Households with hard floors, rugs and pets want the floor swept, vacuumed and wiped every day without being there. We need a robot vacuum and mop that maps rooms, also in the dark, gets under sofas and beds, sweeps along skirting boards, feels the furniture that it touches and stays off stairs. The owner must be able to take out dust, water, filter and main brush by hand. Changing the battery may need an ordinary screwdriver.

The robot backs into our emptying station, whose design is settled. The station feeds 20 V, 0.6 A to two contacts 70.7 mm above the floor. They lie on a radius of 162 mm from the robot's centre, and each runs from 19 to 65 mm beside the centre line. The station sucks dust through a rear opening 58 mm wide, 33 to 55 mm above the floor, and sends a 38 kHz infrared beacon forward.

| Need | Target or limit |
|---|---|
| Volume | 50,000 a year |
| Body diameter, without bristles | 360 mm at most |
| Height | 110 mm at most |
| Mass, empty | 2.7 kg at most |
| Load of water and dust | 0.3 kg |
| Room for dust; for water | 0.15 l each at least |
| Supply and rated power | 14.4 V, 40 W |
| Run at rated power | 45 min at least |
| Recharge | 8 h at most |
| Suction at the closed fan inlet | 3,500 Pa at least |
| Speed | 0.25 m/s at least |
| Door strips to cross | 15 mm |
| Noise at 1 m | 70 dB(A) at most |
| Safety | IEC 60335-2-2 |
| Factory cost | 90 euros at most |

# The design

**What the floor and the load ask**

Positions are in mm: X forward, Y left, Z up from the floor under the centre. I allow 2.4 kg for the robot and add the 0.3 kg load, so it weighs 2.7 × 9.81 = 26.5 N. On carpet I take a fifth of that as drag, 5.3 N. A 15 mm strip must pass under a belly that stands 10 mm up, so the wheels have to follow the floor while the body rides over.

**Where the volume goes**

The station's port is low at the rear, so dust, water and mop go there, in one cartridge that pulls out backwards. A bin over the roller, emptied from above, is the other choice. Even with the roof raised until the scanner's turret meets the 110 mm limit, it has only 46 mm of height, shared with the suction duct. Its dust would also have to cross the water tank to reach the port.

The load sits about 88 mm behind the axles: 0.3 × 88 = 26 kg mm. Battery, blower and scanner go ahead of them and give 0.195 × 65 + 0.11 × 73 + 0.141 × 49 = 28 kg mm. The cartridge's own mass still has to be added.

Mapping in the dark rules out a plain camera. A bought laser scanner looks through a 9 mm gap in a turret 73 mm across. Only the turret reaches 97 mm; the rest of the top stays near 78 mm.

**Wheels that follow the floor**

A motor inside each wheel would be compact, but its tail would reach Y 77, while the brush deck's opening runs to Y 91. The body would have to grow by about 28 mm, and the wheel would need a bearing round a 24 mm can. I put the motor on the pivot of a swing arm instead, ahead of the deck. The arm is 51.5 mm long and swings 29 degrees: 51.5 × sin 29° = 25 mm of drop.

An extension spring of 0.31 N/mm with 3 N of initial tension stretches from 68 to 93 mm and pulls 10.8 N. On its 24 mm lever it presses the tyre down with 10.8 × 24 / 51.5 = 5 N. A wheel carries about 10 N, so the other 5 N holds the arm on its stop up to 5 × 0.0515 = 0.26 N m of drive.

**One gear train for three drives**

The wheels need 85 rpm and the side brush about 165. Four spur stages of 60.4 to 1 do both, from motors of 5,200 and 10,000 rpm. The roller borrows the second cluster, for 7.5 to 1. Separate trains would suit each drive slightly better but need more moulds, and the cost limit decides for sharing.

| Axis | Needed | Given |
|---|---|---|
| Wheel | 2.7 N of thrust | 0.16 N m / 0.034 m = 4.7 N; 0.6 N m at the current limit |
| Roller | 0.05 N m, my allowance | 0.05 N m rated, 0.24 stalled, 1,270 rpm |
| Side brush | 0.03 N m, my allowance | 0.03 N m rated, 0.12 stalled |

Neither brush has a margin over my allowance. The roller's 0.05 N m is 6.6 W, too much from a brushed motor that draws 8 W, so it needs a stronger one.

At 0.6 N m the last wheel's teeth carry 0.6 / 0.0112 = 54 N. Over 5 mm of width at module 0.7, with a form factor of 0.5, that is 31 MPa, and about 40 MPa in the slimmer teeth of the pinion that drives it. Moist nylon yields near 45 MPa, acetal near 65. A 25 degree pressure angle and round roots make the teeth stout. Acetal and nylon alternate along the train after a brass pinion. The axle runs in a 685 ball bearing, whose middle is 3 mm from the tyre's, and in the gear lid.

**Brushes that find the floor**

The 138 mm roller carries three rubber blades and three bristle rows in shallow Vs. It sits in a deck hinged 40 mm ahead of it, with 5 degrees of float. Cloth pads carry the deck, so the roller reaches 0.5 mm into the floor as long as the float lasts. The roller sweeps back on to a rubber scraper.

The side brush stands 130 mm from the centre. Its tufts meet the floor about 49 mm out, which is already 17 mm beyond the body.

**The path of the air**

Dust passes a silicone boot, the cartridge's inlet, the bin and the filter. Clean air goes through a flat duct to a bought 25 W blower of 4,000 Pa. For the noise limit, the exhaust crosses a plenum with a foam muffler before it leaves through 116 holes of 2.4 mm. At 8 l/s through 525 mm² it leaves at 15 m/s.

**A cartridge with dry and wet rooms**

The dust room is 63 × 111 × 15.5 mm under the filter, 23 × 109 × 20 in a sump and 25 × 64 × 34 toward the port: 0.21 l. Water fills 38 × 111 × 18 mm under the bin and about 28 × 75 × 50 beside it: 0.18 l. Shell and tray are ultrasonically welded, because a screwed joint would need a long gasket round every wall. A small pump feeds two 0.8 mm drip holes over the mop. Both catches have cells of their own, walled off from water and pump.

**Edges, steps and knocks**

Three cliff sensors sit 143 mm from the centre. The front one leads the caster's roller by 41 mm, or 0.14 s at 0.3 m/s, but only by 20.5 mm, or 0.07 s, just after backing. Braking within that at a stair isn't shown yet. The caster's housing slopes at 34 degrees from 17 down to 5.6 mm, as a ramp for door strips. The bumper covers the front half and moves 3 mm against two springs and two switches. A sofa's edge at 78 to 97 mm meets the turret unfelt; a switch there isn't in the model yet.

**Materials and moulds**

At 50,000 a year the housings are injection moulded, mostly in ABS with 2 mm shells. Gear arms are PC-ABS and the small gearboxes acetal. Walls have 0.6 degrees of draft, and edges where mould halves shut on each other lean about 3 degrees. The roller's core is one constant section, so it is sawn from an extrusion. Gaskets are die-cut foam, axles turned steel, charging strips stamped brass.

Motors, blower, scanner, pump, sensors, bearings, filter and the four-cell 2.6 Ah pack are bought.

**Leads, assembly and service**

One main board lies across the front with most of its sockets along the edges. Wheel leads leave at the arms' pivots, where they move least. The battery's plug has its own pocket under the hatch.

Wheel modules, deck, side gearbox and cartridge are built separately. The chassis takes the caster from below, then blower, exhaust duct, wheels, deck, side drive, suction duct and board from above. The top cover's leads are long enough to plug in with the cover held 120 mm up; then screws from below close it. Bumper, roller, battery and side brush follow.

The owner squeezes two catches to draw the cartridge, lifts the filter by its fin and frees the brush cover by two spring tabs. Two screws open the battery hatch.

**Check against the brief**

| Target | Verdict |
|---|---|
| Volume | Not shown; the processes suit it, but moulding and assembly times must be worked out |
| Diameter | Met, 325 mm; about 333 mm where a soft arm of the side brush stands out |
| Height | Met, 97 mm |
| Mass | Not shown: 2.4 kg is my allowance, and the pieces must be summed |
| Load | To be tested: a full tank makes 0.18 kg and leaves 0.12 kg for dust; so is the balance without the mop |
| Dust, water | Met, about 0.21 and 0.18 l |
| 14.4 V, 40 W | Voltage met. Power missed with every drive at its nameplate: 25 + 8 + 6 + 1 + 1.5 + 0.5 = 42 W, plus the board's own draw and about 3 W more for the stronger roller motor. The processor must hold the fan back |
| Run | Met at 40 W: 14.4 × 2.6 / 40 = 56 min |
| Recharge | 2.6 / 0.5 = 5.2 h at full current; the taper to be tested |
| Suction | Met by the blower's rating, 4,000 Pa. Held back, it still needs 25 × (3,500 / 4,000)^1.5 = 20.5 W; with the stronger roller motor the other drives at their nameplates leave it less than 20 W of the 40, so they must be held back too |
| Speed | Met, 0.30 m/s |
| Door strips | To be tested; the wheels can follow |
| Noise | To be tested |
| IEC 60335-2-2 | To be tested; protected pack, fuse and screwed hatch serve it |
| Cost | Not costed; quotes are needed before release. Shared gears, brushed motors and one carrier cover for both sides serve it |
| Station | Places of contacts and port met; docking and emptying to be tested |

Some weak spots stay open:
- The gears depend on their silicone grease, the roller's idler most of all; a life test is due.
- Hard drive beyond 0.26 N m can lift an arm off its stop; the current limit must come down on flat floor.
- A full-speed knock brings ½ × 2.7 × 0.3² = 0.12 J, far more than the bumper springs absorb, so the scanner must slow the robot first. It misses glass and things below its beam at 86 mm, so the stops need soft buffers too.
- The beacon receivers face forward, so the last stretch into the station is driven backwards on scanner and wheel encoders.
- All three cliff sensors lie ahead of the wheels, so the robot may back only over floor that it has already crossed. Set down with its back to a stair, it needs a rear sensor.
- The pump is sealed in, so it is replaced with its cartridge.

design.py (build123d, millimetres) builds the pieces and their assembly, and ends with product, the parts list, where each made piece names the folder of its shop programs. Its other words: bodies: what moves as one, the first standing still; joins: how the copies of a body hold; joints: a tree, each at 0 in the pose drawn; after: joints that move first; holds_by: the pair that keeps a setting, or hand, or load; stops: copies that meet at the end of a range; couples: gears, screws, belts and cables; followers: pushed along until they touch; springs: their two ends; cables: drawn only; order: each copy with the way it comes from, and how far; show: about six seconds of the product at work; comes_out: pulls right out; beside: lies by the product; bends: pressed aside as the other moves; yearly: how many are made in a year; spec: the ratings, loads, sizes and flows of such a product; drives: what moves each axis; tools: tool points with their payload. Part 1 of 5:

FILE: design.py
"""Sizes are in the robot's own frame: X forward, Y left, Z up from the floor that it drives on. ON_BACK turns it over."""
from functools import cache
from math import acos, asin, atan2, cos, degrees, dist, hypot, pi, radians, sin, sqrt, tan

from build123d import *


# Mouldings
WALL = 2  # shells
THIN = 1.6  # cases and ribs
DRAFT = 0.6  # degrees
SHUT_OFF = 3  # degrees, of an edge along which the mould's halves close on each other
GATE_RELIEF = 0.4  # depth of a flat or groove that gives a gate's stub room
FILLET = 0.9  # inside corners, half a wall
GRIP = 2.9  # length of a press fit, which has no draft
BACKLASH = 0.12  # modules, taken off each tooth
LARGE, SMALL, TINY = 2.9, 2.2, 2  # thread-forming screws
PILOT = {LARGE: 2.3, SMALL: 1.75, TINY: 1.6}
CLEAR = {LARGE: 3.2, SMALL: 2.5, TINY: 2.1}
BOSS = {LARGE: 5.6, SMALL: 4.6, TINY: 4.6}

# Body
HEIGHT = 97
BODY_R = 160
BELLY_Z = 10
FLAT_R = 106  # the belly is flat inside this, and rises toward the rim
STEP_R, STEP_Z = 138.5, 17.3  # the belly's edge behind the bumper
RIM_Z = 26.5
LEDGE_Z = 27  # underside of the ledge on which the bumper's strip slides
SEAM_Z = 29  # chassis to top cover, strip to bumper
FRONT_ARC = 96  # half angle of the bumper's recess
FENCE_R = (149, 151.4)  # chassis wall behind the bumper
END_WALL_R, END_WALL_GAP = 152.4, 0.9  # top of the leaning edge of the top cover's end walls; its gap to the fence's gussets
ROOF_Z, PLATE_Z, TOP_Z = 74, 76, 78  # under the top cover, under the top plate, top
PLATE_R = 141
WELLS = [(58, 81), (132.5, 48.7), (14.5, 142.5)]  # screw wells, both sides
WELL_D, WELL_Z = 8, 62
REAR_SCREW, REAR_SCREW_Z = (-143, 34), (68, 69.6)  # through the bay's ceiling, both sides
VENT = dict(x=-36, z=38, pitch=(2.35, 2.5), columns=21, rows=11, d=2.4)  # left flank; every other place of the grid is a hole
LABEL, LABEL_DEPTH = (20, 84, -1, 57.5), 0.3  # recess for the rating label
CHARGE_Y, CHARGE_Z, CHARGE_R = (19, 65), 70.7, 161.6  # charging strips
STRIP_T, STRIP_W, STRIP_TAB, STRIP_BEND_R = 0.4, 5, 6.9, 0.5

# Bumper
BUMPER_R, BUMPER_ARC, BUMPER_TRAVEL = 162.5, 93, 3
LIP_R = 147  # inner edge of its top lip and of its strip
BUMPER_SCREW_R, BUMPER_SCREW_ANGLES = 158.3, (12.7, 43.7, 85)
BUMPER_BOSS_Z = 38
WINDOW_Z, WINDOW_X = (45, 64.5), 38.6  # dark band, and where it ends
WINDOW_R, WINDOW_T = 161.3, 0.75  # its seat and its sheet
PANEL_Z, PANEL_X, PANEL_CORNER = (38, 65.8), 26, 3  # shallow recess round it
BUMPER_SPRING = dict(x=(132, 151.75), y=34.8, z=33.8, d=5.5, wire=0.45)
LUG_X = (10.2, 17.4)  # stop lugs
BUMP_SWITCH = dict(angle=30, r=143, z=33)
LEVER_HINGE, LEVER_SWING = (-6, 5.02), 12  # of a bumper switch
DOCK_EYE = dict(angle=8.5, r=143.5, z=50)
WALL_EYE_ANGLE, WALL_EYE_X = -72, (43, 60)  # the wall sensor looks out on the side brush's side; its opening in the bumper
CLIFF_ANGLES, CLIFF_R, CLIFF_W, CLIFF_Z = (0, 64, -64), (139.2, 146.2), 28, 20.5

# Drive wheels: Y is the distance from the centre line; the arm's own frame has its origin on the pivot
PIVOT = (39.5, 34)  # X, Z
ARM_L, ARM_SWING = 51.5, 29
TYRE_D, TYRE_Y, TYRE_LUGS, RIM_D = 68, (96.1, 112.1), 22, 58.4
RIM_KEYS, RIM_KEY_H, RIM_KEY_W = 11, 1, 2.8  # on the hub, inside the tyre
WHEEL_OPENING = [(38, 93.4, 2), (38, 130.5, 3), (-12, 130.5), (-27.5, 126.5, 3), (-27.5, 118), (-46, 118, 1), (-46, 93.4, 1)]
CARRIER_X, CARRIER_Y, CARRIER_TOP = (-50.8, 56.6), (91.8, 127), 72.6
CARRIER_EAR_Z, CARRIER_SCREWS = (30, 33), [(-55.3, 104), (-55.3, 119), (61.2, 101)]
CARRIER_BOSSES = [(-43, 64.5), (15, 69.2)]  # X, Z; the spring hooks round the first
ARM_Y = (113.1, 119, 126.5)  # back of the gear case, joint, face of the lid
ARM_R = (15.8, 14.4)  # at the axle, at the pivot
SLEEVE_R, TRUNNION_D = 13.9, 6  # the arm swings on a sleeve round the motor and on a trunnion on its lid
LEVER_ANGLE, LEVER_L, LEVER_W, LEVER_T, LEVER_PEG = 76, 35.5, 8, 5.4, 24  # spring lever
ARM_SCREWS = [(-41, 10.3), (8.4, 0)]
PLUNGER_TRAVEL = 0.8  # of a drop switch
SPRING_Y, SPRING_D, SPRING_WIRE, SPRING_PEG_D = 122, 6.5, 0.8, 4.4
AXLE_D, SEAT_D, AXLE_Y = 5, 4.6, (94.5, 122)  # hub and gear are pressed on knurled seats, up to the shoulders beside the bearing
BEARING_Y = 104.6

# All gears, their pins and journals and the caster's stem are put in with a silicone grease that is safe on ABS and PC
# Spur train of the wheels and the side brush, 60.4 to 1
MODULES = (0.5, 0.5, 0.6, 0.7)
PINION_TEETH, WHEEL_TEETH = 12, (34, 36, 32, 32)
PRESSURE_ANGLE, SHIFT = 25, 0.1  # stout teeth: about 30 MPa in the last wheels, and 40 in their pinions, when a drive stalls
CENTRES = [m * (PINION_TEETH + n) / 2 for m, n in zip(MODULES, WHEEL_TEETH)]
CLUSTER_WIDTHS = ((2.5, 3.2), (2.6, 4), (3.4, 5.5))  # wheel, pinion
CLUSTER_GATES = (3, 3, 3.2)  # radii on the wheels' faces, outside the lids' bosses
CLUSTER_Y = (122.2, 119.2, 115.4)  # where wheel and pinion meet
PINION_W, PINION_Y = 3, 121.7
MOTOR_SHAFT, ROLLER_SHAFT, PINION_FIT = 2, 2.3, 0.01  # pinions are pressed on to a gauge, with the shaft's rear end held
FINAL_W, FINAL_Y = 5, 110.1
PIN_D, PIN_FIT, PIN_PLAY = 2, 0.02, 0.1  # tight in the case, free in the lid
PIN_Y, PIN_L = (115.6, 113.3, 106.2), (10, 12, 16)  # feet and lengths

# Side brush
BRUSH = (85.5, -98)
DISH_R, DISH_Z = 45, 18.5
HUB_D, HUB_Z = 29, (11, 21.5)
BRUSH_ANGLE, BRUSH_ARMS = -84, 3
SLEEVE_END, TUFT_SLOPE, TUFT_L = (42, 3.4), 25, 37  # radius and Z; degrees; length
TUFT_ROOT, BRUSH_FLANGE_D, BRUSH_FLANGE_Z = 10, 17.6, (13.6, 14.8)  # buried in the arms
SIDE_DROP = 77.6  # Z of its gears lies this much under the wheel gears' Y
SIDE_CASE_Z = (30.4, 47.4)
SIDE_PIN_Y = (PIN_Y[0], 109.4, PIN_Y[2])  # here the second pin is a long one
SIDE_EARS = [(-2.5, 35.2), (-16, -10), (24.7, 23.8)]  # about the brush's axis

# Caster
CASTER, CASTER_D, CASTER_TRAIL = (111.7, 0), 47, 10.5
CASTER_ROLLER_D, CASTER_ROLLER_W = 20, 19
CASTER_ROOF_Z, STEM_D, STEM_Z = 31.2, 4, (23.5, 43)

# Brush deck and main roller
DECK_OPENING = (-52.3, 15.2, -86, 91)
DECK_PIVOT, DECK_FLOAT, DECK_ARM_Y = (30, 30), 5, (61.5, 64.7)  # X, Z; degrees
DECK_SCREW, DECK_SCREW_Z = (24.3, 69.6), 32.8
DECK_Z, DECK_Y = 11, (-66, 79.2)  # joint with the cover; ends of the tunnel
ROLLER, ROLLER_Y, ROLLER_D, ROLLER_L = (-10, 19.5), 6, 38, 138  # X, Z; middle
ROLLER_ROWS, ROLLER_VEE, CORE_D, CORE_HEX, DRIVE_SQUARE = 3, 15, 18, 6.4, 7
TUNNEL_R, CAP_R = 19.7, 11
THROAT_X, THROAT_Z, THROAT_W, TUNNEL_WALL = (-44, -16), (32, 46.5), 83, 1.7
MOUTH, MOUTH_FRAME = (-24, 6, -66, 78), (4, 5, 0.7)  # the raised frame: its width ahead and at the ends, and its height
LATCH_Y, LATCH_Z = (-70, 74.5), 19.8  # the barbs lie at that level
HOOK_Y = (-50, 62)
SCRAPER_X, SCRAPER_Z, SCRAPER_PITCH = -32.3, (2.2, 3.6, 4.3), 44.7  # face and back of its bar, and its seat on the cover
SCRAPER_LIP = ((SCRAPER_X + 8.9, 0.2), (SCRAPER_X + 5.6, SCRAPER_Z[2]))  # X, Z of the rubber's edge and heel
PAD_Y, PAD_SIZE, PAD_Z = 47.5, (5.6, 19.4, 0.8), 1.6  # the deck sinks until these ride on the floor, with the roller 0.5 into it
ROLLER_MOTOR = (0.5, 54.5)  # X, Z
IDLER_TEETH, ROLLER_TEETH = 24, 30  # 7.5 to 1 with the second cluster
GEARBOX_Y, DECK_PIN_Y, DECK_GEAR_Y = (66, 76.8), 66.9, 70  # right side
GEARBOX_SCREWS, GEARBOX_LID_SCREWS = [(-26, 37.5), (4, 37.3)], [(-21, 49.3), (5.8, 23.5)]

# Battery, fan, boards and lidar
HATCH, HATCH_T, HATCH_SCREWS = (15.2, 103, -57, -4.7), 2.2, [(33.7, -9.7), (83.5, -9.7)]
HATCH_TABS, TAB_Z = (30, 57), 11.2  # along its far edge
BATTERY, BATTERY_Z, BATTERY_PLAY = (52.8, -34.6), (14.2, 51.2), 1.2
LEAD_POCKET, LEAD_POCKET_Z, BATTERY_SOCKET = (85, 100, -46.5, -24), 40, (94, -32)  # ahead of the pack, for its lead, its plug and a finger
FLANGE = 0.8  # of a connector, sunk in its wall
CELL_D, PACK_L = 18.5, 68  # 18650 cells in their sleeve
FAN, FAN_R, FAN_Z, FAN_EARS = (61, 40), 32, (28, 50), (125, 235, 345)
DUCT_Z, DUCT_SCREWS = (52, 63.4), [(21, 6), (21, 55)]
EXHAUST_X, EXHAUST_Y, EXHAUST_SCREWS = (66, 105), (73.5, 129), [(98, 82), (-35, 143)]  # plenum's sides; its back, and the wall beside the left wheel
MUFFLER_Y = (88, 98)
OUTLET = (-12, 52, 56, 62)  # Y and Z of the filtered air's window
BOARD_Z, BOARD_T, BOARD_SCREWS = 55.5, 1.6, [(101, 50), (101, -50), (131, 0), (84, 13)]
BOARD_OUTLINE = [(56, -58), (112, -58), (122, -40), (138, -30), (138, 30), (122, 40), (112, 58), (81, 58), (81, 20), (56, 12)]
SOCKETS = {"battery": (90.5, -49.5), "roller": (62, -15.3), "charge": (60, -27), "pump": (62, -53.5), "right wheel": (75.5, -53.5), "right drop": (87, -38), "side brush": (108.5, -51.5),
           "right cliff": (112, -41), "wall": (117, -32.5), "right bumper": (122.5, -31), "right eye": (133, -21), "front cliff": (133, -10), "keys": (133, 11), "left eye": (133, 21),
           "left bumper": (122.5, 31), "left cliff": (112, 41), "left drop": (109, 52), "left wheel": (89.5, 53.5), "fan": (86, 43),
           "speaker": (86, 25), "lidar": (86, -3), "antenna": (63.5, -3)}  # on the main board
ANTENNA, FORKS = (-80, -30), (-125, -65)  # on the bay's ceiling; under the top cover
LIDAR, LIDAR_D, LIDAR_Z, LIDAR_EARS = (37, 0), 58, 67, (25, 105, 195)
LIDAR_MOTOR, LIDAR_PULLEYS, BELT_D = -45, (48, 7), 1.5
TURRET_D, TURRET_Z, TURRET_POST_R = 73, (82, 91), 33.6  # the gap that the laser looks through
COVER_PIP = (LIDAR[0] - TURRET_POST_R, 0)  # locates the button panel and takes the gate
PANEL_R, PANEL_L = 40, 35  # button panel round the turret
KEY, LIGHT_X = (104, 9.5), (93, 111)
KEY_BOARD, KEY_BOARD_Z, KEY_BOARD_T, KEY_SCREW, KEY_SOCKET = (90, 120.5, -25, 25), 66.2, 1.2, (104, 20.5), (116.5, 0)
SPEAKER = (-68, 52)  # X, Z on the exhaust duct's wall, behind the grille
SPEAKER_D = 28  # outside diameter
SPEAKER_H = 5  # depth over all
SPEAKER_RIM = 2  # width of the gasket on the rim
SPEAKER_RIM_H = 0.6  # gasket thickness
SPEAKER_TRAY = 2.6  # basket depth, rim to floor
SPEAKER_FLOOR = 22  # diameter of the basket's floor
SPEAKER_CUP = 13.5  # magnet cup diameter
SPEAKER_VENT = 2.2  # vents in the floor

# Dust and water cartridge
CARTRIDGE = [(-55.5, 84), (-87, 110), (-87, 122)]  # front corner, shoulder, side
TANK_WALL = 1.8
WELD_Z, TANK_TOP, BAY_Z = 30, 65.5, 66
TRAY_R, TRAY_CHAMFER_Z, TRAY_Y, TAB_R, TAB_Y = 148, 24, 103, 162, 40
FIN_X, FIN_Y = -62, 101
BIN_X, BIN_Y, SILL_X, NECK_Y, BULKHEAD_X = (-121, -57.8), 55.5, -97, 32, -148
FILTER_WELL, FILTER_Z = (-124, -57.6, -58.5, 58.5), (47.5, 55.5)
FILTER_LEDGE, FILTER_GRIP = 8, (24, 7.5)  # behind the filter its holder has a trough for a fingertip, and a fin so wide and high
FINGER_WELL, FINGER_Z, LID_TAB = (-142, -126.2, -26, 26), 55.7, (-131, 15)  # the lid's tab overhangs the well: its tip's X and half width
DIRECTOR = (0.6, 0.4)  # width and height of the ridges that melt in the ultrasonic welds
INLET, PORT = (-34, 46, 33, 44.5), (-29, 29, 33, 55)  # Y and Z
PORT_SEAT, PORT_FLAP = (-26, 26, 36, 50), (56, 21.4, 2.4)  # the window behind the flap; the flap's width, height and thickness
LID_HINGE = (-60.7, 63.4)  # X, Z
GASKET_W, GASKET_T, GASKET_SQUEEZE = 3, 2, 0.56  # foam round the inlet and the outlet, sunk FLANGE deep
LID_SEAL_H = 4
FILLER = (-100, 73)
NECK_RIBS = (-22.5, 0, 22.5)  # on the floor of the way to the emptying port
CELL_Y = 87  # the wall of a catch's cell
SOCKET, DRIP = (-102, 93), (-88, 49)  # for the mop's pegs and over its rings, both sides
SOCKET_W, SOCKET_Z, PEG_D, PEG_BORE, PEG_SLIT, BARB_R = 9, 19.5, 8.7, 6, 2.6, 4.85  # a peg goes in with about 17 N and comes out with 30
FLOOR_SEAM, FLOOR_SEAM_R = [(-58, 83), (-76, 98)], 147  # groove round the tray's floor
CHANNEL, CHANNEL_W, CHANNEL_T = [(-129, -58), (-104, -11), (-104, 0)], 7, 1.2  # water channel from the pump: start and elbows; width; its cover
CATCH_X, CATCH_Y, CATCH_Z, CATCH_TRAVEL = (-96.7, -89.1), (103, 119.9), (30.2, 54.2), 3.2
PUMP, PUMP_Z, PUMP_SCREW = (-103, -71), 16.5, (-94, -82.3)
HOSE_D, HOSE_X = 3, -73  # bore 1.7; where the suction hose enters the water
CONTACT = (-72, 40)  # Y, Z of the pump's contacts
MOP_X, MOP_Y, MOP_Z, MOP_T = (-53, -49), 134, 5, 6  # front of plate and of cloth; the floor squeezes the cloth to MOP_Z
MOP_RESTS = [(-102, 82), (-135, 30)]  # both sides
HOOK_TAPE, HOOK_TAPE_SIZE, HOOK_TAPE_Z = (-68, 70), (16, 80, 0.8), 4.7  # holds the mop, both sides

ON_BACK = Location(Plane((0, 0, HEIGHT), x_dir=(0, -1, 0), z_dir=(0, 0, -1)))
MOP_ASIDE = Location((64, 69, MOP_T - MOP_Z), (0, 0, 227))


# ---------------------------------------------------------------- sketches and features
FRONT = Plane.YZ  # sketch in (Y, Z), levels along X
SIDE = Plane.XZ  # sketch in (X, Z), levels along -Y


def polar(r, angle, about=(0, 0)):
    return about[0] + r * cos(radians(angle)), about[1] + r * sin(radians(angle))


def turn(point, angle, to=(0, 0)):
    """A point turned about the origin and carried to another place."""
    return polar(hypot(*point), degrees(atan2(point[1], point[0])) + angle, to)


def heading(a, b):
    return degrees(atan2(b[1] - a[1], b[0] - a[0]))


def meet(a, ra, b, rb):
    """The point at ra from a and rb from b, on the left of the line from a to b."""
    d = dist(a, b)
    return polar(ra, heading(a, b) + degrees(acos((ra ** 2 + d ** 2 - rb ** 2) / (2 * ra * d))), a)


def both(*points):
    """The points and their twins across the centre line."""
    return [(x, side * y) for x, y in points for side in (1, -1)]


def shape(*points):
    """An outline through corners (x, y) or (x, y, fillet); ("arc", x, y) lies on an arc between its neighbours."""
    edges, corners = [], [p for p in points if p[0] != "arc"]
    for k, p in enumerate(points):
        after = points[(k + 1) % len(points)]
        if p[0] == "arc":
            edges.append(Edge.make_three_point_arc(points[k - 1][:2], p[1:], after[:2]))
        elif after[0] != "arc":
            edges.append(Edge.make_line(p[:2], after[:2]))
    face = Face(Wire(edges))
    for x, y, *radius in corners:
        if radius and radius[0]:
            face = face.fillet_2d(radius[0], [face.vertices().sort_by_distance((x, y, 0))[0]])
    return face if face.normal_at().Z > 0 else -face


def rect(x0, x1, y0, y1, r=0):
    return shape((x0, y0, r), (x1, y0, r), (x1, y1, r), (x0, y1, r))


def discs(d, *centres):
    return [Face(Wire.make_circle(d / 2, Plane((x, y, 0)))) for x, y in centres or [(0, 0)]]


def hull(*circles):
    """A belt laid round circles (centre, radius), given counter-clockwise."""
    ways = [heading(a, b) - degrees(acos((ra - rb) / dist(a, b))) for (a, ra), (b, rb) in zip(circles, circles[1:] + circles[:1])]
    points = []
    for (centre, r), start, end in zip(circles, ways[-1:] + ways, ways):
        points += [polar(r, start, centre), ("arc", *polar(r, start + (end - start) % 360 / 2, centre)), polar(r, end, centre)]
    return shape(*points)


def sector(r0, r1, a0, a1):
    middle = (a0 + a1) / 2
    return shape(polar(r0, a0), polar(r1, a0), ("arc", *polar(r1, middle)), polar(r1, a1), polar(r0, a1), ("arc", *polar(r0, middle)))


def faces(outlines):
    return [f for o in (outlines if isinstance(outlines, (list, tuple)) else [outlines]) for f in (faces(o) if isinstance(o, (list, tuple)) else o.faces())]


def twins(*outlines):
    return [f for o in faces(outlines) for f in (o, o.mirror(Plane.XZ))]


def grown(outline, by):
    return Face(outline.faces()[0].outer_wire().offset_2d(by, kind=Kind.INTERSECTION))


def prism(outlines, z0, z1, draft=DRAFT, on=Plane.XY):
    """Outlines extruded from level z0, where they are widest, to z1."""
    way, solids = Vector(0, 0, 1 if z1 > z0 else -1), []
    for face in faces(outlines):
        solid = Solid.extrude(Pos(0, 0, z0) * face, (0, 0, z1 - z0))
        if draft:
            solid = solid.draft([f for f in solid.faces() if abs(f.normal_at().Z) < 0.01], Plane((0, 0, z0), z_dir=way), draft)
        solids.append(solid.moved(Location(on)))
    return solids


def pad(outlines, z0, z1, draft=DRAFT, on=Plane.XY):
    add(prism(outlines, z0, z1, draft, on))


def pocket(outlines, z0, z1, draft=DRAFT, on=Plane.XY):
    add(prism(outlines, z0, z1, draft, on), mode=Mode.SUBTRACT)


def turned(profile, at=(0, 0), start=0, arc=360):
    """A profile in (radius, z) revolved about an upright axis."""
    return Solid.revolve(Plane.XZ * profile, arc, Axis.Z).moved(Location((*at, 0), (0, 0, start)))


def teeth(module, count, shift=0.0, phase=0.0):
    """Involute spur teeth with round roots, one of them centred on the angle phase."""
    pitch, alpha, step = module * count / 2, radians(PRESSURE_ANGLE), 360 / count
    base, tip, foot = pitch * cos(alpha), pitch + module * (1 + shift), pitch - module * (1 - shift)

    def half(r):
        roll = acos(min(base / r, 1))
        return degrees((pi / 2 + 2 * shift * tan(alpha) - BACKLASH) / count + tan(alpha) - alpha - tan(roll) + roll)

    middle, points = (max(foot, base) + tip) / 2, []
    for k in range(count):
        a = phase + step * k
        points += [polar(foot, a - half(foot)), ("arc", *polar(middle, a - half(middle))), polar(tip, a - half(tip)),
                   polar(tip, a + half(tip)), ("arc", *polar(middle, a + half(middle))), polar(foot, a + half(foot)), ("arc", *polar(foot - module / 4, a + step / 2))]
    return shape(*points)


def lean(depth, draft=DRAFT):
    """How far a drafted wall leans over that depth."""
    return depth * tan(radians(draft))


def hexagon(across):
    return shape(*[polar(across / 2 / cos(radians(30)), 60 * k) for k in range(6)])


def spun(outline, angle):
    return [f.rotate(Axis.Z, angle) for f in faces(outline)]


def rod(d, start, end):
    return Solid.make_cylinder(d / 2, (Vector(end) - Vector(start)).length, Plane(start, z_dir=Vector(end) - Vector(start)))


def posts(points, z0, z1, screw):
    """Screw bosses that rise from z0 to z1."""
    return prism(discs(BOSS[screw] + 2 * lean(abs(z1 - z0)), *points), z0, z1)


def funnel(d, point, mouth, inward, depth=0.5):
    """The lead-in of a hole, which runs from its mouth toward the level inward."""
    pocket(discs(d + 2 * depth * tan(radians(40)), point), mouth, mouth + (depth if inward > mouth else -depth), 40)


def pilots(points, z0, z1, screw):
    """Cored holes for thread-forming screws, from their mouth at z0."""
    return prism(discs(PILOT[screw], *points), z0, z1)


def cut(*tools):
    add([s for t in tools for s in (t if isinstance(t, list) else [t])], mode=Mode.SUBTRACT)


def clipped(solids, by):
    return [piece for s in solids for piece in (s & by).solids()]


def inside_corners(piece, shortest=3, within=None):
    """The edges, from that length up, along which two faces meet in a sharp hollow; or only those within a solid."""
    sides, corners = {}, ShapeList()
    for face in piece.faces():
        for edge in face.edges():
            sides.setdefault(edge, []).append(face.normal_at(edge @ 0.5))
    for edge, normals in sides.items():
        step = normals[0] - normals[-1]
        if edge.length > shortest and step.length > 0.2 and (within is None or within.is_inside(edge @ 0.5, 0.01)) and piece.is_inside(edge @ 0.5 + step * 0.05):
            corners.append(edge)
    return corners


def rounded(rooms, mouth, radius=FILLET):
    """Pockets with every corner rounded, but for those of their mouth at that level."""
    return [room.fillet(radius, [e for e in room.edges() if abs(e.center().Z - mouth) > 0.01]) for room in rooms]


def across(place):
    """The twin of a place on the other side of the robot."""
    plane = Plane(place)
    origin, x, z = (Vector(v.X, -v.Y, v.Z) for v in (plane.origin, plane.x_dir, plane.z_dir))
    return Location(Plane(origin, x_dir=x, z_dir=z))


def pair(*places):
    return [*places, *(across(p) for p in places)]


def meshed(centre, count, phase, other, other_count):
    """The angle at which a gear at other stands in mesh with the one at centre."""
    line = heading(centre, other)
    return line + 180 + 180 / other_count - (phase - line) * count / other_count


def train_phases(centres):
    """Angles of pinion, three clusters and final gear, with the final gear at 0."""
    phases = [0]
    for k in (3, 2, 1, 0):
        phases.insert(0, meshed(centres[k + 1], WHEEL_TEETH[k], phases[0], centres[k], PINION_TEETH))
    return phases


# Gear centres, from the motor to the output
AXLE = (-ARM_L, 0)
FIRST, THIRD = polar(CENTRES[0], 184), polar(CENTRES[3], -12, AXLE)
ARM_GEARS = [(0, 0), FIRST, meet(FIRST, CENTRES[1], THIRD, CENTRES[2]), THIRD, AXLE]
SIDE_GEARS = [(0, 0)]
for centre_distance, direction in zip(CENTRES[::-1], (125, 35, -25, -110)):
    SIDE_GEARS.insert(0, polar(centre_distance, direction, SIDE_GEARS[0]))
SIDE_MOTOR_SCREWS = [polar(8.5, a, SIDE_GEARS[0]) for a in (-20, 160)]
IDLER = polar(MODULES[2] * (IDLER_TEETH + ROLLER_TEETH) / 2, 90, ROLLER)
DECK_CLUSTER = meet(IDLER, MODULES[2] * (IDLER_TEETH + PINION_TEETH) / 2, ROLLER_MOTOR, CENTRES[1])
ROLLER_MOTOR_ANGLE = heading(ROLLER_MOTOR, DECK_CLUSTER) + 90
LEVER_OUT = LEVER_ANGLE + ARM_SWING
DROP_SWITCH = turn((25.9, LEVER_W / 2 + 6), LEVER_OUT, PIVOT)  # between its two holes
DROP_SWITCH_HOLES = [polar(s * 3.25, LEVER_OUT, DROP_SWITCH) for s in (1, -1)]
DROP_SWITCH_Y = 110.9
BUMPER_SCREWS = both(*[polar(BUMPER_SCREW_R, a) for a in BUMPER_SCREW_ANGLES])
BUMP_SWITCH_HOLES = both(*[turn((BUMP_SWITCH["r"], s * 3.25), BUMP_SWITCH["angle"]) for s in (1, -1)])
WALL_EYE = polar(DOCK_EYE["r"], WALL_EYE_ANGLE)
TURRET_POSTS = [polar(TURRET_POST_R, 45 + 90 * k, LIDAR) for k in range(4)]
LIDAR_SCREWS = [polar(41, a, LIDAR) for a in LIDAR_EARS]
FAN_SCREWS = [polar(FAN_R + 5, a, FAN) for a in FAN_EARS]
SIDE_SCREWS = [(BRUSH[0] + x, BRUSH[1] + y) for x, y in SIDE_EARS]
SCRAPER_SCREWS = [(SCRAPER_X, ROLLER_Y + SCRAPER_PITCH * (k - 1.5)) for k in range(4)]


# ---------------------------------------------------------------- chassis and covers
@cache
def belly(lift=0, radius=BODY_R):
    """All that lies over the belly's skin, or over a skin lifted by so much; the side brush sweeps in a dish."""
    rise, run = STEP_Z - BELLY_Z, STEP_R - FLAT_R
    bend = (run ** 2 + rise ** 2) / (2 * rise)
    z = BELLY_Z + lift
    rim = STEP_Z + lift + (RIM_Z - STEP_Z) * (radius - STEP_R) / (BODY_R - STEP_R)
    skin = shape((0, z), (FLAT_R, z), ("arc", *polar(bend, -78, (FLAT_R, z + bend))), (STEP_R, STEP_Z + lift), (radius, rim, 0 if lift else 3),
                 (radius, SEAM_Z + 0.5), (radius - lean(50), 80), (0, 80))
    dish = shape((0, 0), (DISH_R + 3, 0), (DISH_R + 3, z - 1.5), ("arc", 32, z + 5.2), (17, DISH_Z + lift), (0, DISH_Z + lift))
    return (turned(skin, start=180) - turned(dish, BRUSH, start=-50)).solid()


def bumper_recess(inset):
    """What the bumper's strip takes out of the belly."""
    return prism(sector(STEP_R - 0.3 - inset, 175, -FRONT_ARC - inset / 2.2, FRONT_ARC + inset / 2.2), 8, LEDGE_Z + inset * 1.01, 2)


@cache
def chassis_room():
    return (belly(WALL, BODY_R - 4.5) - bumper_recess(WALL)).solid()


def bay_plan(gap):
    side = CARTRIDGE + [(-180, CARTRIDGE[-1][1])]
    return grown(shape(*side, *[(x, -y) for x, y in side[::-1]]), gap)


def latch_pockets(extra):
    return [shape((DECK_OPENING[1] - 3 * (not extra), y - r), (21, y - r), ("arc", 21 + r, y), (21, y + r), (DECK_OPENING[1] - 3 * (not extra), y + r))
            for y in LATCH_Y for r in [9.7 + extra]]


def battery_well(extra):
    x, y = PACK_L / 2 + BATTERY_PLAY + extra, CELL_D + BATTERY_PLAY + extra
    return rect(BATTERY[0] - x, BATTERY[0] + x, BATTERY[1] - y, BATTERY[1] + y, 2 + extra)


def window(y0, y1, z0, z1, extra=0):
    return rect(y0 - extra, y1 + extra, z0 - extra, z1 + extra, 1.5 + extra)


def contact_window(extra=0):
    return Pos(*CONTACT) * rect(-6 - extra, 6 + extra, -3 - extra, 3 + extra)


def tank_front(z):
    return CARTRIDGE[0][0] - lean(z - WELD_Z)


def bay_front(z):
    return CARTRIDGE[0][0] + 0.65 - lean(z - BELLY_Z + 2)


def gasket_x(port):
    """The floor of the cartridge's seat for the foam round a port."""
    return tank_front((port[2] + port[3]) / 2) - FLANGE


def end_wall_cone(inset):
    """All within the leaning edge of the top cover's two end walls."""
    r, foot = END_WALL_R - inset, SEAM_Z - 1
    return turned(shape((0, foot), (r + lean(ROOF_Z - foot, SHUT_OFF), foot), (r, ROOF_Z), (0, ROOF_Z)), start=180)


def chassis_side_cores():
    """Windows through upright walls, by the way that their cores draw out."""
    face = CARTRIDGE[0][0] + 3.2
    slots = twins(shape((FIN_X + 0.4, 86), (FIN_X + 0.4, FIN_Y + 0.3), (-190, FIN_Y + 0.3), (-190, 86)))
    spring = BUMPER_SPRING
    lands = [s for port in (INLET, OUTLET) for s in prism(window(*port, GASKET_W + 0.3), gasket_x(port) + GASKET_T - GASKET_SQUEEZE, -190, 0, FRONT)]
    hook = rect(CATCH_X[1] - 3.55, CATCH_X[1] + 1, CATCH_Z[0], CATCH_Z[1])
    drain = polar(CLIFF_R[1] + 0.8, CLIFF_ANGLES[1])
    return {"-X": prism([window(*INLET, 0.5), window(*OUTLET), contact_window()], face, -190, 0, FRONT) + prism(slots, WELD_Z - 2.3, WELD_Z + 0.3, 0)
            + prism(contact_window(1.1), bay_front(CONTACT[1]) + FLANGE, -190, 0, FRONT) + lands,
            "+X": [rod(spring["d"] + 0.7, (143, y, spring["z"]), (190, y, spring["z"])) for y in (spring["y"], -spring["y"])],
            "+Y": prism(hook, -121.5, -190, 0, SIDE) + [rod(3, (drain[0], drain[1] - 1.6, 24), (drain[0], 190, 24))],
            "-Y": prism(hook, 121.5, 190, 0, SIDE)}


def chassis_wells():
    """What is open below: the bay, the battery well with its hatch's seat, the caster's socket, the latch pockets and the screw wells."""
    floor, (first, second) = BELLY_Z - 2, HATCH_SCREWS
    ears = [hull((first, 4.5), ((first[0], first[1] - 8), 4.4)), hull((second, 4.5), ((second[0] - 1, -18), 4.4))]
    rooms = (prism(bay_plan(0.65), floor, BAY_Z) + prism(battery_well(0), floor, BATTERY_Z[1]) + prism(rect(*LEAD_POCKET, 2), floor, LEAD_POCKET_Z)
             + prism(discs(CASTER_D + 1.8, CASTER), floor, CASTER_ROOF_Z))
    return (rounded(rooms, floor) + prism(discs(5, *both(REAR_SCREW)), BAY_Z - 1, REAR_SCREW_Z[0])
            + prism(rect(HATCH[0] - 1, *HATCH[1:], 1.5), floor, BELLY_Z + HATCH_T, 0) + prism(ears, floor, 14.2)
            + prism(Pos(*BATTERY_SOCKET) * rect(-5.1, 5.1, -7.1, 7.1), LEAD_POCKET_Z - 1, LEAD_POCKET_Z + FLANGE, 0) + prism(discs(STEM_D + 0.3, CASTER), CASTER_ROOF_Z - 1, STEM_Z[1] - 1)
            + prism(latch_pockets(0), floor, LATCH_Z + 2.2) + prism(discs(WELL_D, *both(*WELLS)), floor, WELL_Z - WALL))


def chassis_shafts():
    """Ways through the belly for the side brush and the cliff sensors, widest on top."""
    sensor = rect(CLIFF_R[0] - 0.1, CLIFF_R[1] + 0.1, -CLIFF_W / 2 - 0.1, CLIFF_W / 2 + 0.1, 1.5)
    return prism(discs(HUB_D + 1.8, BRUSH), SEAM_Z + 1, DISH_Z - 1, 1) + prism([spun(sensor, a) for a in CLIFF_ANGLES], SEAM_Z + 1, CLIFF_Z - 1)


def bay_mouths():
    """What leans the rear ends of the bay's side walls, behind the top cover's skirt."""
    r, top = BODY_R - WALL - 0.4, BAY_Z + WALL + 1
    end = 180 - degrees(asin(CARTRIDGE[-1][1] / r))
    return prism(twins(spun(rect(r - lean(top - SEAM_Z, SHUT_OFF), r + 60, -12, 120), end)), top, SEAM_Z, SHUT_OFF)


def latch_mouths():
    """What leans the ends of the latch pockets' walls, beside the deck."""
    x, foot, top = DECK_OPENING[1], BELLY_Z + WALL, LATCH_Z + 5
    return prism([rect(x - 8, x + lean(top - foot, SHUT_OFF), y - 14, y + 14) for y in LATCH_Y], top, foot, SHUT_OFF)


def barb_notches():
    """Under both ends of each cliff sensor's shaft."""
    notches = twins(rect(CLIFF_R[0] + 1.45, CLIFF_R[1] - 1.45, CLIFF_W / 2 - 0.6, CLIFF_W / 2 + 0.95))
    return prism([spun(notches, a) for a in CLIFF_ANGLES], CLIFF_Z - 1, CLIFF_Z + 2, SHUT_OFF)


def carrier_ear_z(y):
    """Underside and top of a wheel carrier's ear at a screw."""
    return CARRIER_EAR_Z[0] + lean(y - 2.8 - CARRIER_Y[0]), CARRIER_EAR_Z[1] - lean(y - 2.8 - CARRIER_Y[0])


def make_chassis():
    wells, floor = both(*WELLS), BELLY_Z - 2
    switch, eye, spring = BUMP_SWITCH, DOCK_EYE, BUMPER_SPRING
    eyes = both(polar(eye["r"], eye["angle"])) + [WALL_EYE]
    with BuildPart() as chassis:
        add(belly())
        split(bisect_by=Plane.XY.offset(SEAM_Z), keep=Keep.BOTTOM)
        cut(bumper_recess(0))
        pocket(sector(FENCE_R[1], 175, -FRONT_ARC + 0.25, FRONT_ARC - 0.25), LEDGE_Z - 1, SEAM_Z + 1, 0)
        housing = prism(rect(CLIFF_R[0] - 1.6, CLIFF_R[1] + 1.7, -CLIFF_W / 2 - 2.3, CLIFF_W / 2 + 2.3, 3), LEDGE_Z + 1, CLIFF_Z, 1)[0]
        add([housing.fillet(0.7, housing.edges().group_by(Axis.Z)[0]).rotate(Axis.Z, a) for a in CLIFF_ANGLES])
        pad(discs(HUB_D + 5.6, BRUSH), LEDGE_Z + 1, DISH_Z + 3, 1)
        pad(discs(HUB_D + 4.4, BRUSH), DISH_Z + 3, DISH_Z, 1)
        cut(chassis_room())

        # Walls of the bay, the battery well, the caster's socket, the latch pockets and the screw wells
        inside = (belly(1, BODY_R - WALL - 0.3) - bumper_recess(1)).solid()
        add(clipped(prism(bay_plan(0.65 + TANK_WALL), floor, BAY_Z + WALL), inside))
        add(clipped(prism(grown(rect(*HATCH), 1.8) & rect(DECK_OPENING[1], 120, -70, 10), floor, BELLY_Z + HATCH_T + 1.8), inside))
        add(clipped(prism(battery_well(1.8), floor, BATTERY_Z[1] + 1.8) + prism(discs(WELL_D + 3.4, *wells), floor, WELL_Z), inside))
        add(clipped(prism(grown(rect(*LEAD_POCKET, 2), 1.8), floor, LEAD_POCKET_Z + 1.8), inside))
        add(clipped(prism(discs(CASTER_D + 5.4, CASTER), floor, CASTER_ROOF_Z + WALL), inside))
        fillet([e for e in inside_corners(chassis.part, 34) if e.center().X > CARTRIDGE[1][0] and dist(list(e.center())[:2], BRUSH) > HUB_D / 2 + 3], FILLET)
        add([(wall - latch_mouths()).solid() for wall in prism(latch_pockets(THIN), BELLY_Z + 1, LATCH_Z + 2.2 + THIN)])
        pad([hull(((x, y), 6), ((x, y - 6), 6)) for x, y in HATCH_SCREWS], BELLY_Z + 1, 16)
        cut(bay_mouths())
        pocket([twins(shape(*WHEEL_OPENING)), rect(*DECK_OPENING, 2)], floor, 22, 0)
        pocket(rect(*LABEL, 5), floor, BELLY_Z + LABEL_DEPTH, 0)
        (r0, r1), foot, tilt = FENCE_R, SEAM_Z - 0.5, lean(ROOF_Z - SEAM_Z)
        fence = shape((r0 - 1.2, foot), (r1, foot), (r1, SEAM_Z), (r1 - tilt, ROOF_Z), (r0 + tilt, ROOF_Z), (r0, SEAM_Z, FILLET), (r0 - 1.2, SEAM_Z))
        add(clipped([turned(fence, start=180)], prism(sector(STEP_R, BODY_R, -FRONT_ARC - 0.55, FRONT_ARC + 0.55), foot, TOP_Z)[0]))
        gussets = prism(twins(sector(FENCE_R[0] + 0.5, BODY_R, FRONT_ARC - 0.2, FRONT_ARC + 0.55)), foot, ROOF_Z)
        add(clipped(gussets, end_wall_cone(END_WALL_GAP)))
        x, y = WELLS[2]
        pad(twins(rect(x - 3, x + 4, y + 4.4, y + 7.4)), SEAM_Z - 1, WELL_Z - 0.5)  # ties the side wells to the wall
        pad(discs(8.4, *both(REAR_SCREW)), BAY_Z + 1, REAR_SCREW_Z[1])

        # Posts, saddles and stops
        standing = (posts(FAN_SCREWS, floor, FAN_Z[0], LARGE) + posts(DUCT_SCREWS, floor, DUCT_Z[0], LARGE) + posts(EXHAUST_SCREWS, floor, SEAM_Z, SMALL)
                    + prism([rect(x - 2.9, x + reach, y - 5, y + 2.9, 1.5) for (x, y), reach in zip(HATCH_SCREWS, (2.9, 6))], 15, 25)
                    + posts(BOARD_SCREWS, floor, BOARD_Z, LARGE) + posts(SIDE_SCREWS, floor, SIDE_CASE_Z[1] - WALL, LARGE)
                    + [p for x, y in CARRIER_SCREWS for p in posts(both((x, y)), floor, carrier_ear_z(y)[0], LARGE)]
                    + prism(twins(rect(spring["x"][0] - 2.1, spring["x"][0] + 0.25, spring["y"] - 3.8, spring["y"] + 3.8)), floor, spring["z"] + 4))
        webs = [discs(6.4, *both((134, 13.5)), polar(135.4, heading((0, 0), SIDE_SCREWS[2]))), twins(rect(spring["x"][0] - 1, 134, spring["y"] - 3.5, spring["y"] + 3.5))]
        add(clipped(standing + prism(webs, floor, SEAM_Z - 0.4), inside))
        add(posts(BUMP_SWITCH_HOLES, SEAM_Z - 1, switch["z"], TINY) + posts(eyes, SEAM_Z - 1, eye["z"], SMALL)
            + prism(discs(STEM_D + 4.4, CASTER), CASTER_ROOF_Z + 1, STEM_Z[1] - 2) + posts(both(DECK_SCREW), LATCH_Z + 3, DECK_SCREW_Z, LARGE))
        x, z = DECK_PIVOT
        pad(twins(rect(x + 2.5, x + 4.5, DECK_ARM_Y[1] + 0.2, 73)), BELLY_Z + 1, DECK_SCREW_Z)
        saddle = rect(DECK_SCREW[0] - 1, x + 3.5, DECK_ARM_Y[1] + 0.5, 71 + THIN) - rect(DECK_SCREW[0] + 3.4, x + 5, DECK_ARM_Y[1] + 0.5 + THIN, 71)
        pad(twins(saddle), BELLY_Z + 1, z - 2.55)
        pad(rect(x + 8, x + 10, -DECK_ARM_Y[1] - 1, -DECK_ARM_Y[0] + 1), BELLY_Z + 1, z - 4)
        pad(rect(x - 13, x - 11, -DECK_ARM_Y[1] - 1, -DECK_ARM_Y[0] + 1), LATCH_Z + 3, z - 4 - 13 * tan(radians(DECK_FLOAT)))
        pad(twins(rect(DECK_OPENING[0] - 1.2, DECK_OPENING[0] + 1.9, 58, 80)), DECK_Z, DECK_Z + 2.9, 0)  # a push on the brush cover ends here, not on the hinge
        pad(twins(rect(LUG_X[1], LUG_X[1] + 2.8, 149.3, 158.3), rect(LUG_X[0] - BUMPER_TRAVEL - 3.2, LUG_X[0] - BUMPER_TRAVEL, 150, 160)), LEDGE_Z, BUMPER_BOSS_Z + 2)

        # Pockets from below
        for well in chassis_wells():
            cut(well)
        cut(prism(discs(CLEAR[LARGE], *wells), WELL_Z - 3, WELL_Z + 1, 0), prism(discs(CLEAR[SMALL], *both(REAR_SCREW)), BAY_Z, BAY_Z + 5, 0),
            pilots(HATCH_SCREWS, 14, 23.4, LARGE), prism(Pos(*BATTERY_SOCKET) * rect(-4, 4, -6, 6), LEAD_POCKET_Z - 1, LEAD_POCKET_Z + 3, 0))

        # Pockets from above
        cut(chassis_shafts())
        pocket([rect(x - 4.3, x + 4.3, HATCH[2] - 2.6, HATCH[2] + 0.6) for x in HATCH_TABS], 15, TAB_Z - 0.1, 0)
        cut(barb_notches())
        cut(prism(twins(spun(rect(147, 155, -8, 8), switch["angle"])), ROOF_Z + 1, switch["z"]),
            prism([spun(rect(147.5, 155, -5, 5), a) for a in (eye["angle"], -eye["angle"], WALL_EYE_ANGLE)], ROOF_Z + 1, eye["z"]))
        cut([hole for points, z in ((FAN_SCREWS, FAN_Z[0]), (DUCT_SCREWS, DUCT_Z[0]), (BOARD_SCREWS, BOARD_Z), (SIDE_SCREWS, SIDE_CASE_Z[1] - WALL),
                                    (both(*CARRIER_SCREWS), CARRIER_EAR_Z[0] + 0.5)) for hole in pilots(points, z, z - 10, LARGE)],
            pilots(both(DECK_SCREW), DECK_SCREW_Z, DECK_SCREW_Z - 9.3, LARGE), pilots(BUMP_SWITCH_HOLES, switch["z"], switch["z"] - 4.8, TINY), pilots(eyes, eye["z"], eye["z"] - 9, SMALL),
            pilots(EXHAUST_SCREWS, SEAM_Z, SEAM_Z - 5.6, SMALL))
        cut(*chassis_side_cores().values())
    return chassis.part


def vent_holes():
    """The exhaust grille: staggered rows of holes, 525 mm2 in all."""
    v = VENT
    points = [(v["x"] - v["pitch"][0] * i, v["z"] + v["pitch"][1] * j) for i in range(v["columns"]) for j in range(v["rows"]) if (i + j) % 2 == 0]
    return [rod(v["d"], (x, sqrt((BODY_R - 3.6) ** 2 - x * x), z), (x, sqrt((BODY_R + 2) ** 2 - x * x), z)) for x, z in points]


def strip_slots():
    y0, y1 = CHARGE_Y
    return prism([rect(s * a, s * b, CHARGE_Z - 1.5, CHARGE_Z + 1.5) for s in (1, -1) for a, b in ((y0, y0 + 1.3), (y1 - 1.3, y1))], -170, -138, 0, FRONT)


def strip_pads():
    y0, y1 = CHARGE_Y
    return [rect(*sorted((s * (y0 - 3.5), s * (y1 + 3.5))), CHARGE_Z - 3.6, CHARGE_Z + 3.6, 3.5) for s in (1, -1)]


def skirt(inset):
    r = BODY_R - inset
    return turned(shape((0, SEAM_Z - inset), (r + lean(inset), SEAM_Z - inset), (r - lean(TOP_Z - SEAM_Z - inset), TOP_Z - inset, 4 - inset), (0, TOP_Z - inset)))


def front_recess():
    """Where the chassis's wall and the bumper take over from the top cover's skirt."""
    return prism(sector(FENCE_R[1] + 0.4, 175, -FRONT_ARC - 0.2, FRONT_ARC + 0.2), TOP_Z + 1, SEAM_Z - 1)


def bay_notch():
    return prism(rect(-180, -80, -CARTRIDGE[-1][1] - 0.5, CARTRIDGE[-1][1] + 0.5), SEAM_Z - 1, BAY_Z)

def make_top_cover():
    wells = both(*WELLS)
    with BuildPart() as cover:
        add(skirt(0))
        cut(front_recess())
        pocket([discs(2 * PLATE_R + 0.6), sector(PLATE_R - 1, 175, -FRONT_ARC - 0.2, FRONT_ARC + 0.2)], TOP_Z + 1, PLATE_Z, 0)
        room = skirt(WALL) - prism(sector(FENCE_R[1] + 0.9, 175, -FRONT_ARC - 0.9, FRONT_ARC + 0.9), TOP_Z + 1, SEAM_Z - 3)
        room -= prism([discs(2 * PLATE_R + 4.6)], ROOF_Z, TOP_Z, 0) + prism(sector(PLATE_R, 175, -FRONT_ARC - 1, FRONT_ARC + 1), ROOF_Z, TOP_Z, 0)
        cut(room, end_wall_cone(0))
        cut(bay_notch())
        add(clipped([s for f in strip_pads() for s in prism(f, -140, -165, 0, FRONT)], turned(rect(BODY_R - 1.5, CHARGE_R, BAY_Z, TOP_Z))))
        cut(strip_slots(), vent_holes())

        # Bosses, and openings under the top plate
        add(posts(wells, ROOF_Z + 1, WELL_Z, LARGE) + posts(both(REAR_SCREW), PLATE_Z + 1, REAR_SCREW_Z[1], SMALL)
            + posts(LIDAR_SCREWS, ROOF_Z + 1, LIDAR_Z + WALL, SMALL) + posts(both(KEY_SCREW), ROOF_Z + 1, KEY_BOARD_Z + KEY_BOARD_T, SMALL))
        pad(discs(2.6, COVER_PIP), PLATE_Z, TOP_Z, 0)
        pad(twins([rect(x - 2, x + 2, CHARGE_Y[0] + s * 0.7, CHARGE_Y[0] + s * 2) for x in FORKS for s in (1, -1)]), ROOF_Z + 0.5, CHARGE_Z - 1.8)  # grip the charging leads
        cut(pilots(wells, WELL_Z, ROOF_Z + 0.6, LARGE), pilots(both(REAR_SCREW), REAR_SCREW_Z[1], PLATE_Z + 0.4, SMALL),
            pilots(LIDAR_SCREWS, LIDAR_Z + WALL, ROOF_Z + 0.6, SMALL), pilots(both(KEY_SCREW), KEY_BOARD_Z + KEY_BOARD_T, ROOF_Z + 0.6, SMALL))
        pocket([discs(LIDAR_D + 3, LIDAR), discs(CLEAR[SMALL], *TURRET_POSTS), discs(7, *both(KEY)), rect(LIGHT_X[0] - 0.2, LIGHT_X[1] + 0.2, -1.3, 1.3),
                discs(4.2, *plate_pegs())], ROOF_Z - 1, PLATE_Z + 1, 0)
    return cover.part


def plate_pegs():
    return both((-100, 40), (20, 60))


def panel_outline(extra):
    return hull((LIDAR, PANEL_R + extra), ((LIDAR[0] + PANEL_L, 0), PANEL_R + extra))


def make_top_plate():
    with BuildPart() as plate:
        pad(discs(2 * PLATE_R)[0] - rect(-BODY_R, GATE_RELIEF - PLATE_R, -20, 20), PLATE_Z, TOP_Z, 0)
        fillet(plate.edges().group_by(Axis.Z)[-1], 0.8)
        pocket(panel_outline(0.2), PLATE_Z, TOP_Z, 0)
        pad(discs(4, *plate_pegs()), PLATE_Z, ROOF_Z, 0)
        pocket(discs(1.8, *plate_pegs()), ROOF_Z, PLATE_Z, 0)
    return plate.part


def make_button_panel():
    bore, outside = LIDAR_D / 2 + 1.5, TURRET_D / 2 + 0.3
    with BuildPart() as panel:
        pad(panel_outline(0) - rect(-PLATE_R, LIDAR[0] - PANEL_R + GATE_RELIEF, -20, 20), PLATE_Z, TOP_Z, 0)
        pad(discs(2 * outside, LIDAR), TOP_Z, TURRET_Z[0], 2)
        pocket(discs(2 * bore + 0.2, LIDAR), TURRET_Z[0], PLATE_Z)
        pocket([Pos(*LIDAR) * sector(bore + 1.7, outside - 1.7, 90 * k - 39, 90 * k + 39) for k in range(4)], PLATE_Z, TURRET_Z[0] - THIN, 1)
        pocket(discs(CLEAR[SMALL] + 0.1, *TURRET_POSTS), PLATE_Z, TURRET_Z[0])
        pocket([discs(6.4, *both(KEY)), rect(LIGHT_X[0] - 0.1, LIGHT_X[1] + 0.1, -1.2, 1.2)], PLATE_Z, TOP_Z, 0)
    return panel.part


def make_turret_cap():
    r, low = TURRET_D / 2, TURRET_Z[1]
    with BuildPart() as cap:
        with BuildSketch(Plane.XZ):
            add(shape((0, HEIGHT), (r - 0.15, HEIGHT, 2), (r, low), (r - 1.8, low), (r - 1.9, HEIGHT - WALL, FILLET), (0, HEIGHT - WALL)))
        revolve(axis=Axis.Z)
        feet = [(x - LIDAR[0], y) for x, y in TURRET_POSTS]
        add(posts(feet, HEIGHT - 1.5, TURRET_Z[0], SMALL))
        cut(pilots(feet, TURRET_Z[0], TURRET_Z[1] - 0.4, SMALL))
    return cap.part


def make_key():
    """A silicone key that stands on the key board, over its switch."""
    foot = KEY_BOARD_Z + KEY_BOARD_T
    with BuildPart() as key:
        with BuildSketch(Plane.XZ):
            add(shape((0, TOP_Z + 0.3), (3, TOP_Z + 0.3, 0.6), (3, ROOF_Z - 0.6), (4.4, ROOF_Z - 0.6), (4.4, ROOF_Z), (6, ROOF_Z), (6.1, foot),
                      (4.7, foot), (4.6, ROOF_Z - 1.4), (1.8, ROOF_Z - 1.4), (1.7, foot + 4.2), (0, foot + 4.2)))
        revolve(axis=Axis.Z)
    return key.part


def make_light_guide():
    with BuildPart() as guide:
        pad(rect(*LIGHT_X, -1.1, 1.1), ROOF_Z, TOP_Z)
        pad(rect(LIGHT_X[0] - 1.5, LIGHT_X[1] + 1.5, -2.4, 2.4), ROOF_Z, ROOF_Z - 1.5, 0)
        pad([rect(x - 1, x + 1, -1.5, 1.5) for x in LIGHT_X], ROOF_Z - 1.5, KEY_BOARD_Z + KEY_BOARD_T)  # stands astride the lamps
    return guide.part


def strip_path():
    """A charging strip from tab to tab: straight lengths, and bends (degrees, inner radius)."""
    r, edge = CHARGE_R + 0.02, STRIP_BEND_R
    inner, outer = (degrees(asin(y / (r - edge))) for y in (CHARGE_Y[0] + STRIP_T + edge + 0.05, CHARGE_Y[1] - STRIP_T - edge - 0.05))
    land = degrees(0.6 / r)
    return [STRIP_TAB, (90 + inner + land, edge), 0.6, (outer - inner - 2 * land, r), 0.6, (90 - outer + land, edge), STRIP_TAB]


def strip_barbs():
    """Half outline of a tab: distance from its tip, half width."""
    return [(0, 1.1), (2.6, 1.85), (2.6, 1.45), (STRIP_TAB + 2, 1.45)]


def make_charging_strip():
    """Its first tab runs along +X from the origin; it bends toward +Y."""
    at, way, skins = (0, 0), 0, ([(0, 0)], [(0, STRIP_T)])
    for leg in strip_path():
        if isinstance(leg, tuple):
            angle, r = leg
            centre = polar(r + STRIP_T, way + 90, at)
            for skin, radius in zip(skins, (r + STRIP_T, r)):
                skin += [("arc", *polar(radius, way - 90 + angle / 2, centre)), polar(radius, way - 90 + angle, centre)]
            way += angle
        else:
            for skin in skins:
                skin.append(polar(leg, way, skin[-1]))
        at = skins[0][-1]
    with BuildPart() as strip:
        pad(shape(*skins[0], *skins[1][::-1]), -STRIP_W / 2, STRIP_W / 2, 0)
        for tip, inward, (angle, r) in (((0, 0), 1, strip_path()[1]), (at, -1, strip_path()[-2])):
            pocket(twins(shape((-1, 1.1), *strip_barbs(), (STRIP_TAB + 2, 3), (-1, 3))), -1, (r + STRIP_T) * (1 - cos(radians(angle))), 0,
                   Plane((*tip, 0), x_dir=(1, 0, 0), z_dir=(0, inward, 0)))
    return strip.part


def make_battery_hatch():
    top = BELLY_Z + HATCH_T
    with BuildPart() as hatch:
        outline = grown(rect(*HATCH, 1.5), -0.25) - discs(CASTER_D + 1.8, CASTER)[0]
        add(clipped(prism(outline, BELLY_Z - 1, top, 0), belly()))
        pad(grown(battery_well(0), -0.6) - grown(battery_well(0), -1.8), top, BATTERY_Z[0] - 0.4, 0)
        pad(discs(8.4, *HATCH_SCREWS), top, 14.2, 0)
        pad([rect(x - 4, x + 4, HATCH[2] - 2, HATCH[2] + 1, 0.6) for x in HATCH_TABS], TAB_Z, top, 0)
        pocket(discs(6.4, *HATCH_SCREWS), BELLY_Z, 12.7, 0)
        pocket(discs(CLEAR[LARGE], *HATCH_SCREWS), BELLY_Z, 15, 0)
    return hatch.part


def make_battery_pad():
    with BuildPart() as foam:
        pad(rect(-28, 28, -15, 15, 3), 0, 1.5 * (BATTERY_Z[0] - BELLY_Z - HATCH_T), 0)
    return foam.part


# ---------------------------------------------------------------- bumper
def bumper_r(z, inset=0):
    return BUMPER_R - inset - lean(z - SEAM_Z)


def bumper_band(levels, x, radii):
    """All outside a cone between two levels, ahead of x."""
    ring = turned(shape((radii[0], levels[0]), (260, levels[0]), (260, levels[1]), (radii[1], levels[1])), start=180)
    return clipped([ring], prism(rect(x, 270, -270, 270), 0, HEIGHT, 0)[0])


def bumper_side_cores():
    """The recess with its rounded ends, the deeper strip under the window, and the window's seat."""
    ends = prism(rect(PANEL_X, 270, *PANEL_Z, PANEL_CORNER), -270, 270, 0, SIDE)[0]
    strip = (PANEL_Z[0] + 0.5, WINDOW_Z[0])
    return (clipped(bumper_band(PANEL_Z, 0, [bumper_r(z, 0.3) for z in PANEL_Z]), ends) + bumper_band(strip, WINDOW_X, [bumper_r(z, 0.7) for z in strip])
            + bumper_band(WINDOW_Z, WINDOW_X, (WINDOW_R, WINDOW_R)))


def bumper_openings():
    """Behind the window, for the dock receivers and the wall sensor, by the way that their cores draw out."""
    levels = (WINDOW_Z[0] + 4, WINDOW_Z[1] - 3.5)
    return {"+X": prism(rect(-36, 36, *levels, 2), 150, 165, 0, FRONT), "-Y": prism(rect(*WALL_EYE_X, *levels, 2), 147, 165, 0, SIDE)}


def bumper_bosses():
    y = BUMPER_SPRING["y"]
    return [discs(5.4, *BUMPER_SCREWS[:4]), twins(rect(BUMPER_SPRING["x"][1] - 0.05, 156.5, y - 3.5, y + 3.5), rect(*LUG_X, 153.8, 160.6))]


def bumper_ends():
    return prism(sector(100, 175, BUMPER_ARC - 0.2, 360 - BUMPER_ARC + 0.2), TOP_Z + 2, BELLY_Z)


def make_bumper():
    top = TOP_Z + 0.3
    with BuildPart() as bumper:
        with BuildSketch(Plane.XZ.rotated((0, 0, 180))):
            add(shape((BUMPER_R, SEAM_Z), (bumper_r(top), top, 4), (LIP_R, top), (LIP_R, top - WALL + 0.3), (bumper_r(top - WALL, WALL), top - WALL, 2), (BUMPER_R - WALL, SEAM_Z)))
        revolve(axis=Axis.Z)
        cut(bumper_ends())
        pad(bumper_bosses(), BUMPER_BOSS_Z, SEAM_Z)
        cut(pilots(BUMPER_SCREWS, SEAM_Z, BUMPER_BOSS_Z - 1.3, SMALL))
        for core in bumper_side_cores():
            cut(core)
        cut(*bumper_openings().values())
    return bumper.part


WINDOW_ARC = degrees(acos((WINDOW_X + 0.2) / WINDOW_R))


def make_bumper_window():
    """Tinted sheet that passes infrared."""
    with BuildPart() as glass:
        pad(sector(WINDOW_R, WINDOW_R + WINDOW_T, -WINDOW_ARC, WINDOW_ARC), WINDOW_Z[0] + 0.1, WINDOW_Z[1] - 0.1, 0)
    return glass.part


def strip_notches():
    """Room for the cliff sensors and the side brush."""
    return prism([[spun(shape((140, -27), (152, -18, 8), (152, 18, 8), (140, 27)), a) for a in CLIFF_ANGLES],
                  hull((BRUSH, HUB_D / 2 + 4), ((BRUSH[0] + BUMPER_TRAVEL + 1, BRUSH[1]), HUB_D / 2 + 4.1))], 20, LEDGE_Z, SHUT_OFF + 1.5)


def strip_skin():
    """The outside of the strip's section, from its inner rim to the bumper."""
    return [(LIP_R, LEDGE_Z - 0.3), (LIP_R + 0.5, 21.8, 0.8), (151, 21.7, 2), (154, 23.6, 2), (BUMPER_R - 0.3, 24.4, 3), (BUMPER_R, SEAM_Z)]


def make_bumper_strip():
    r, ledge = BUMPER_R, LEDGE_Z - 0.3
    with BuildPart() as strip:
        with BuildSketch(Plane.XZ.rotated((0, 0, 180))):
            add(shape(*strip_skin(), (r - WALL, SEAM_Z), (r - WALL, 26.8), (159.3, 25.9), (153.4, 25.4), (150.5, 23.5), (LIP_R + 1.9, 23.5), (LIP_R + 1.6, ledge)))
        revolve(axis=Axis.Z)
        cut(bumper_ends())
        cut(strip_notches())
        pad(discs(6.8, *BUMPER_SCREWS), 25.3, SEAM_Z)
        pocket(discs(4.7, *BUMPER_SCREWS), 22, 26.4)
        pocket(discs(CLEAR[SMALL], *BUMPER_SCREWS), 26, SEAM_Z, 0)
    return strip.part


def make_coil(d, wire, length):
    with BuildPart() as spring:
        pad(discs(d)[0] - discs(d - 2 * wire)[0], 0, length, 0)
    return spring.part


def make_suspension_spring():
    """Its length is taken inside the hooks, whose eyes lie round the carrier's post and the lever's peg."""
    with BuildPart() as spring:
        add(make_coil(SPRING_D, SPRING_WIRE, SPRING_L))
        cut([rod(d + 0.1, (-SPRING_D, 0, z), (SPRING_D, 0, z)) for d, z in ((BOSS[SMALL] + 0.2, BOSS[SMALL] / 2), (SPRING_PEG_D, SPRING_L - SPRING_PEG_D / 2))])
    return spring.part


# ---------------------------------------------------------------- wheel modules: sketches in (X, Z), levels along the axle
def carrier_outline():
    x0, x1 = CARRIER_X
    return shape((x0, 12.2), (36, 12.2), (44, 15), (x1, 22), (x1, CARRIER_TOP, 8), (x0, CARRIER_TOP, 8))


def carrier_screw_cores():
    return [rod(CLEAR[LARGE], (x, CARRIER_EAR_Z[1] + 0.3, y), (x, -20, y)) for x, y in CARRIER_SCREWS]
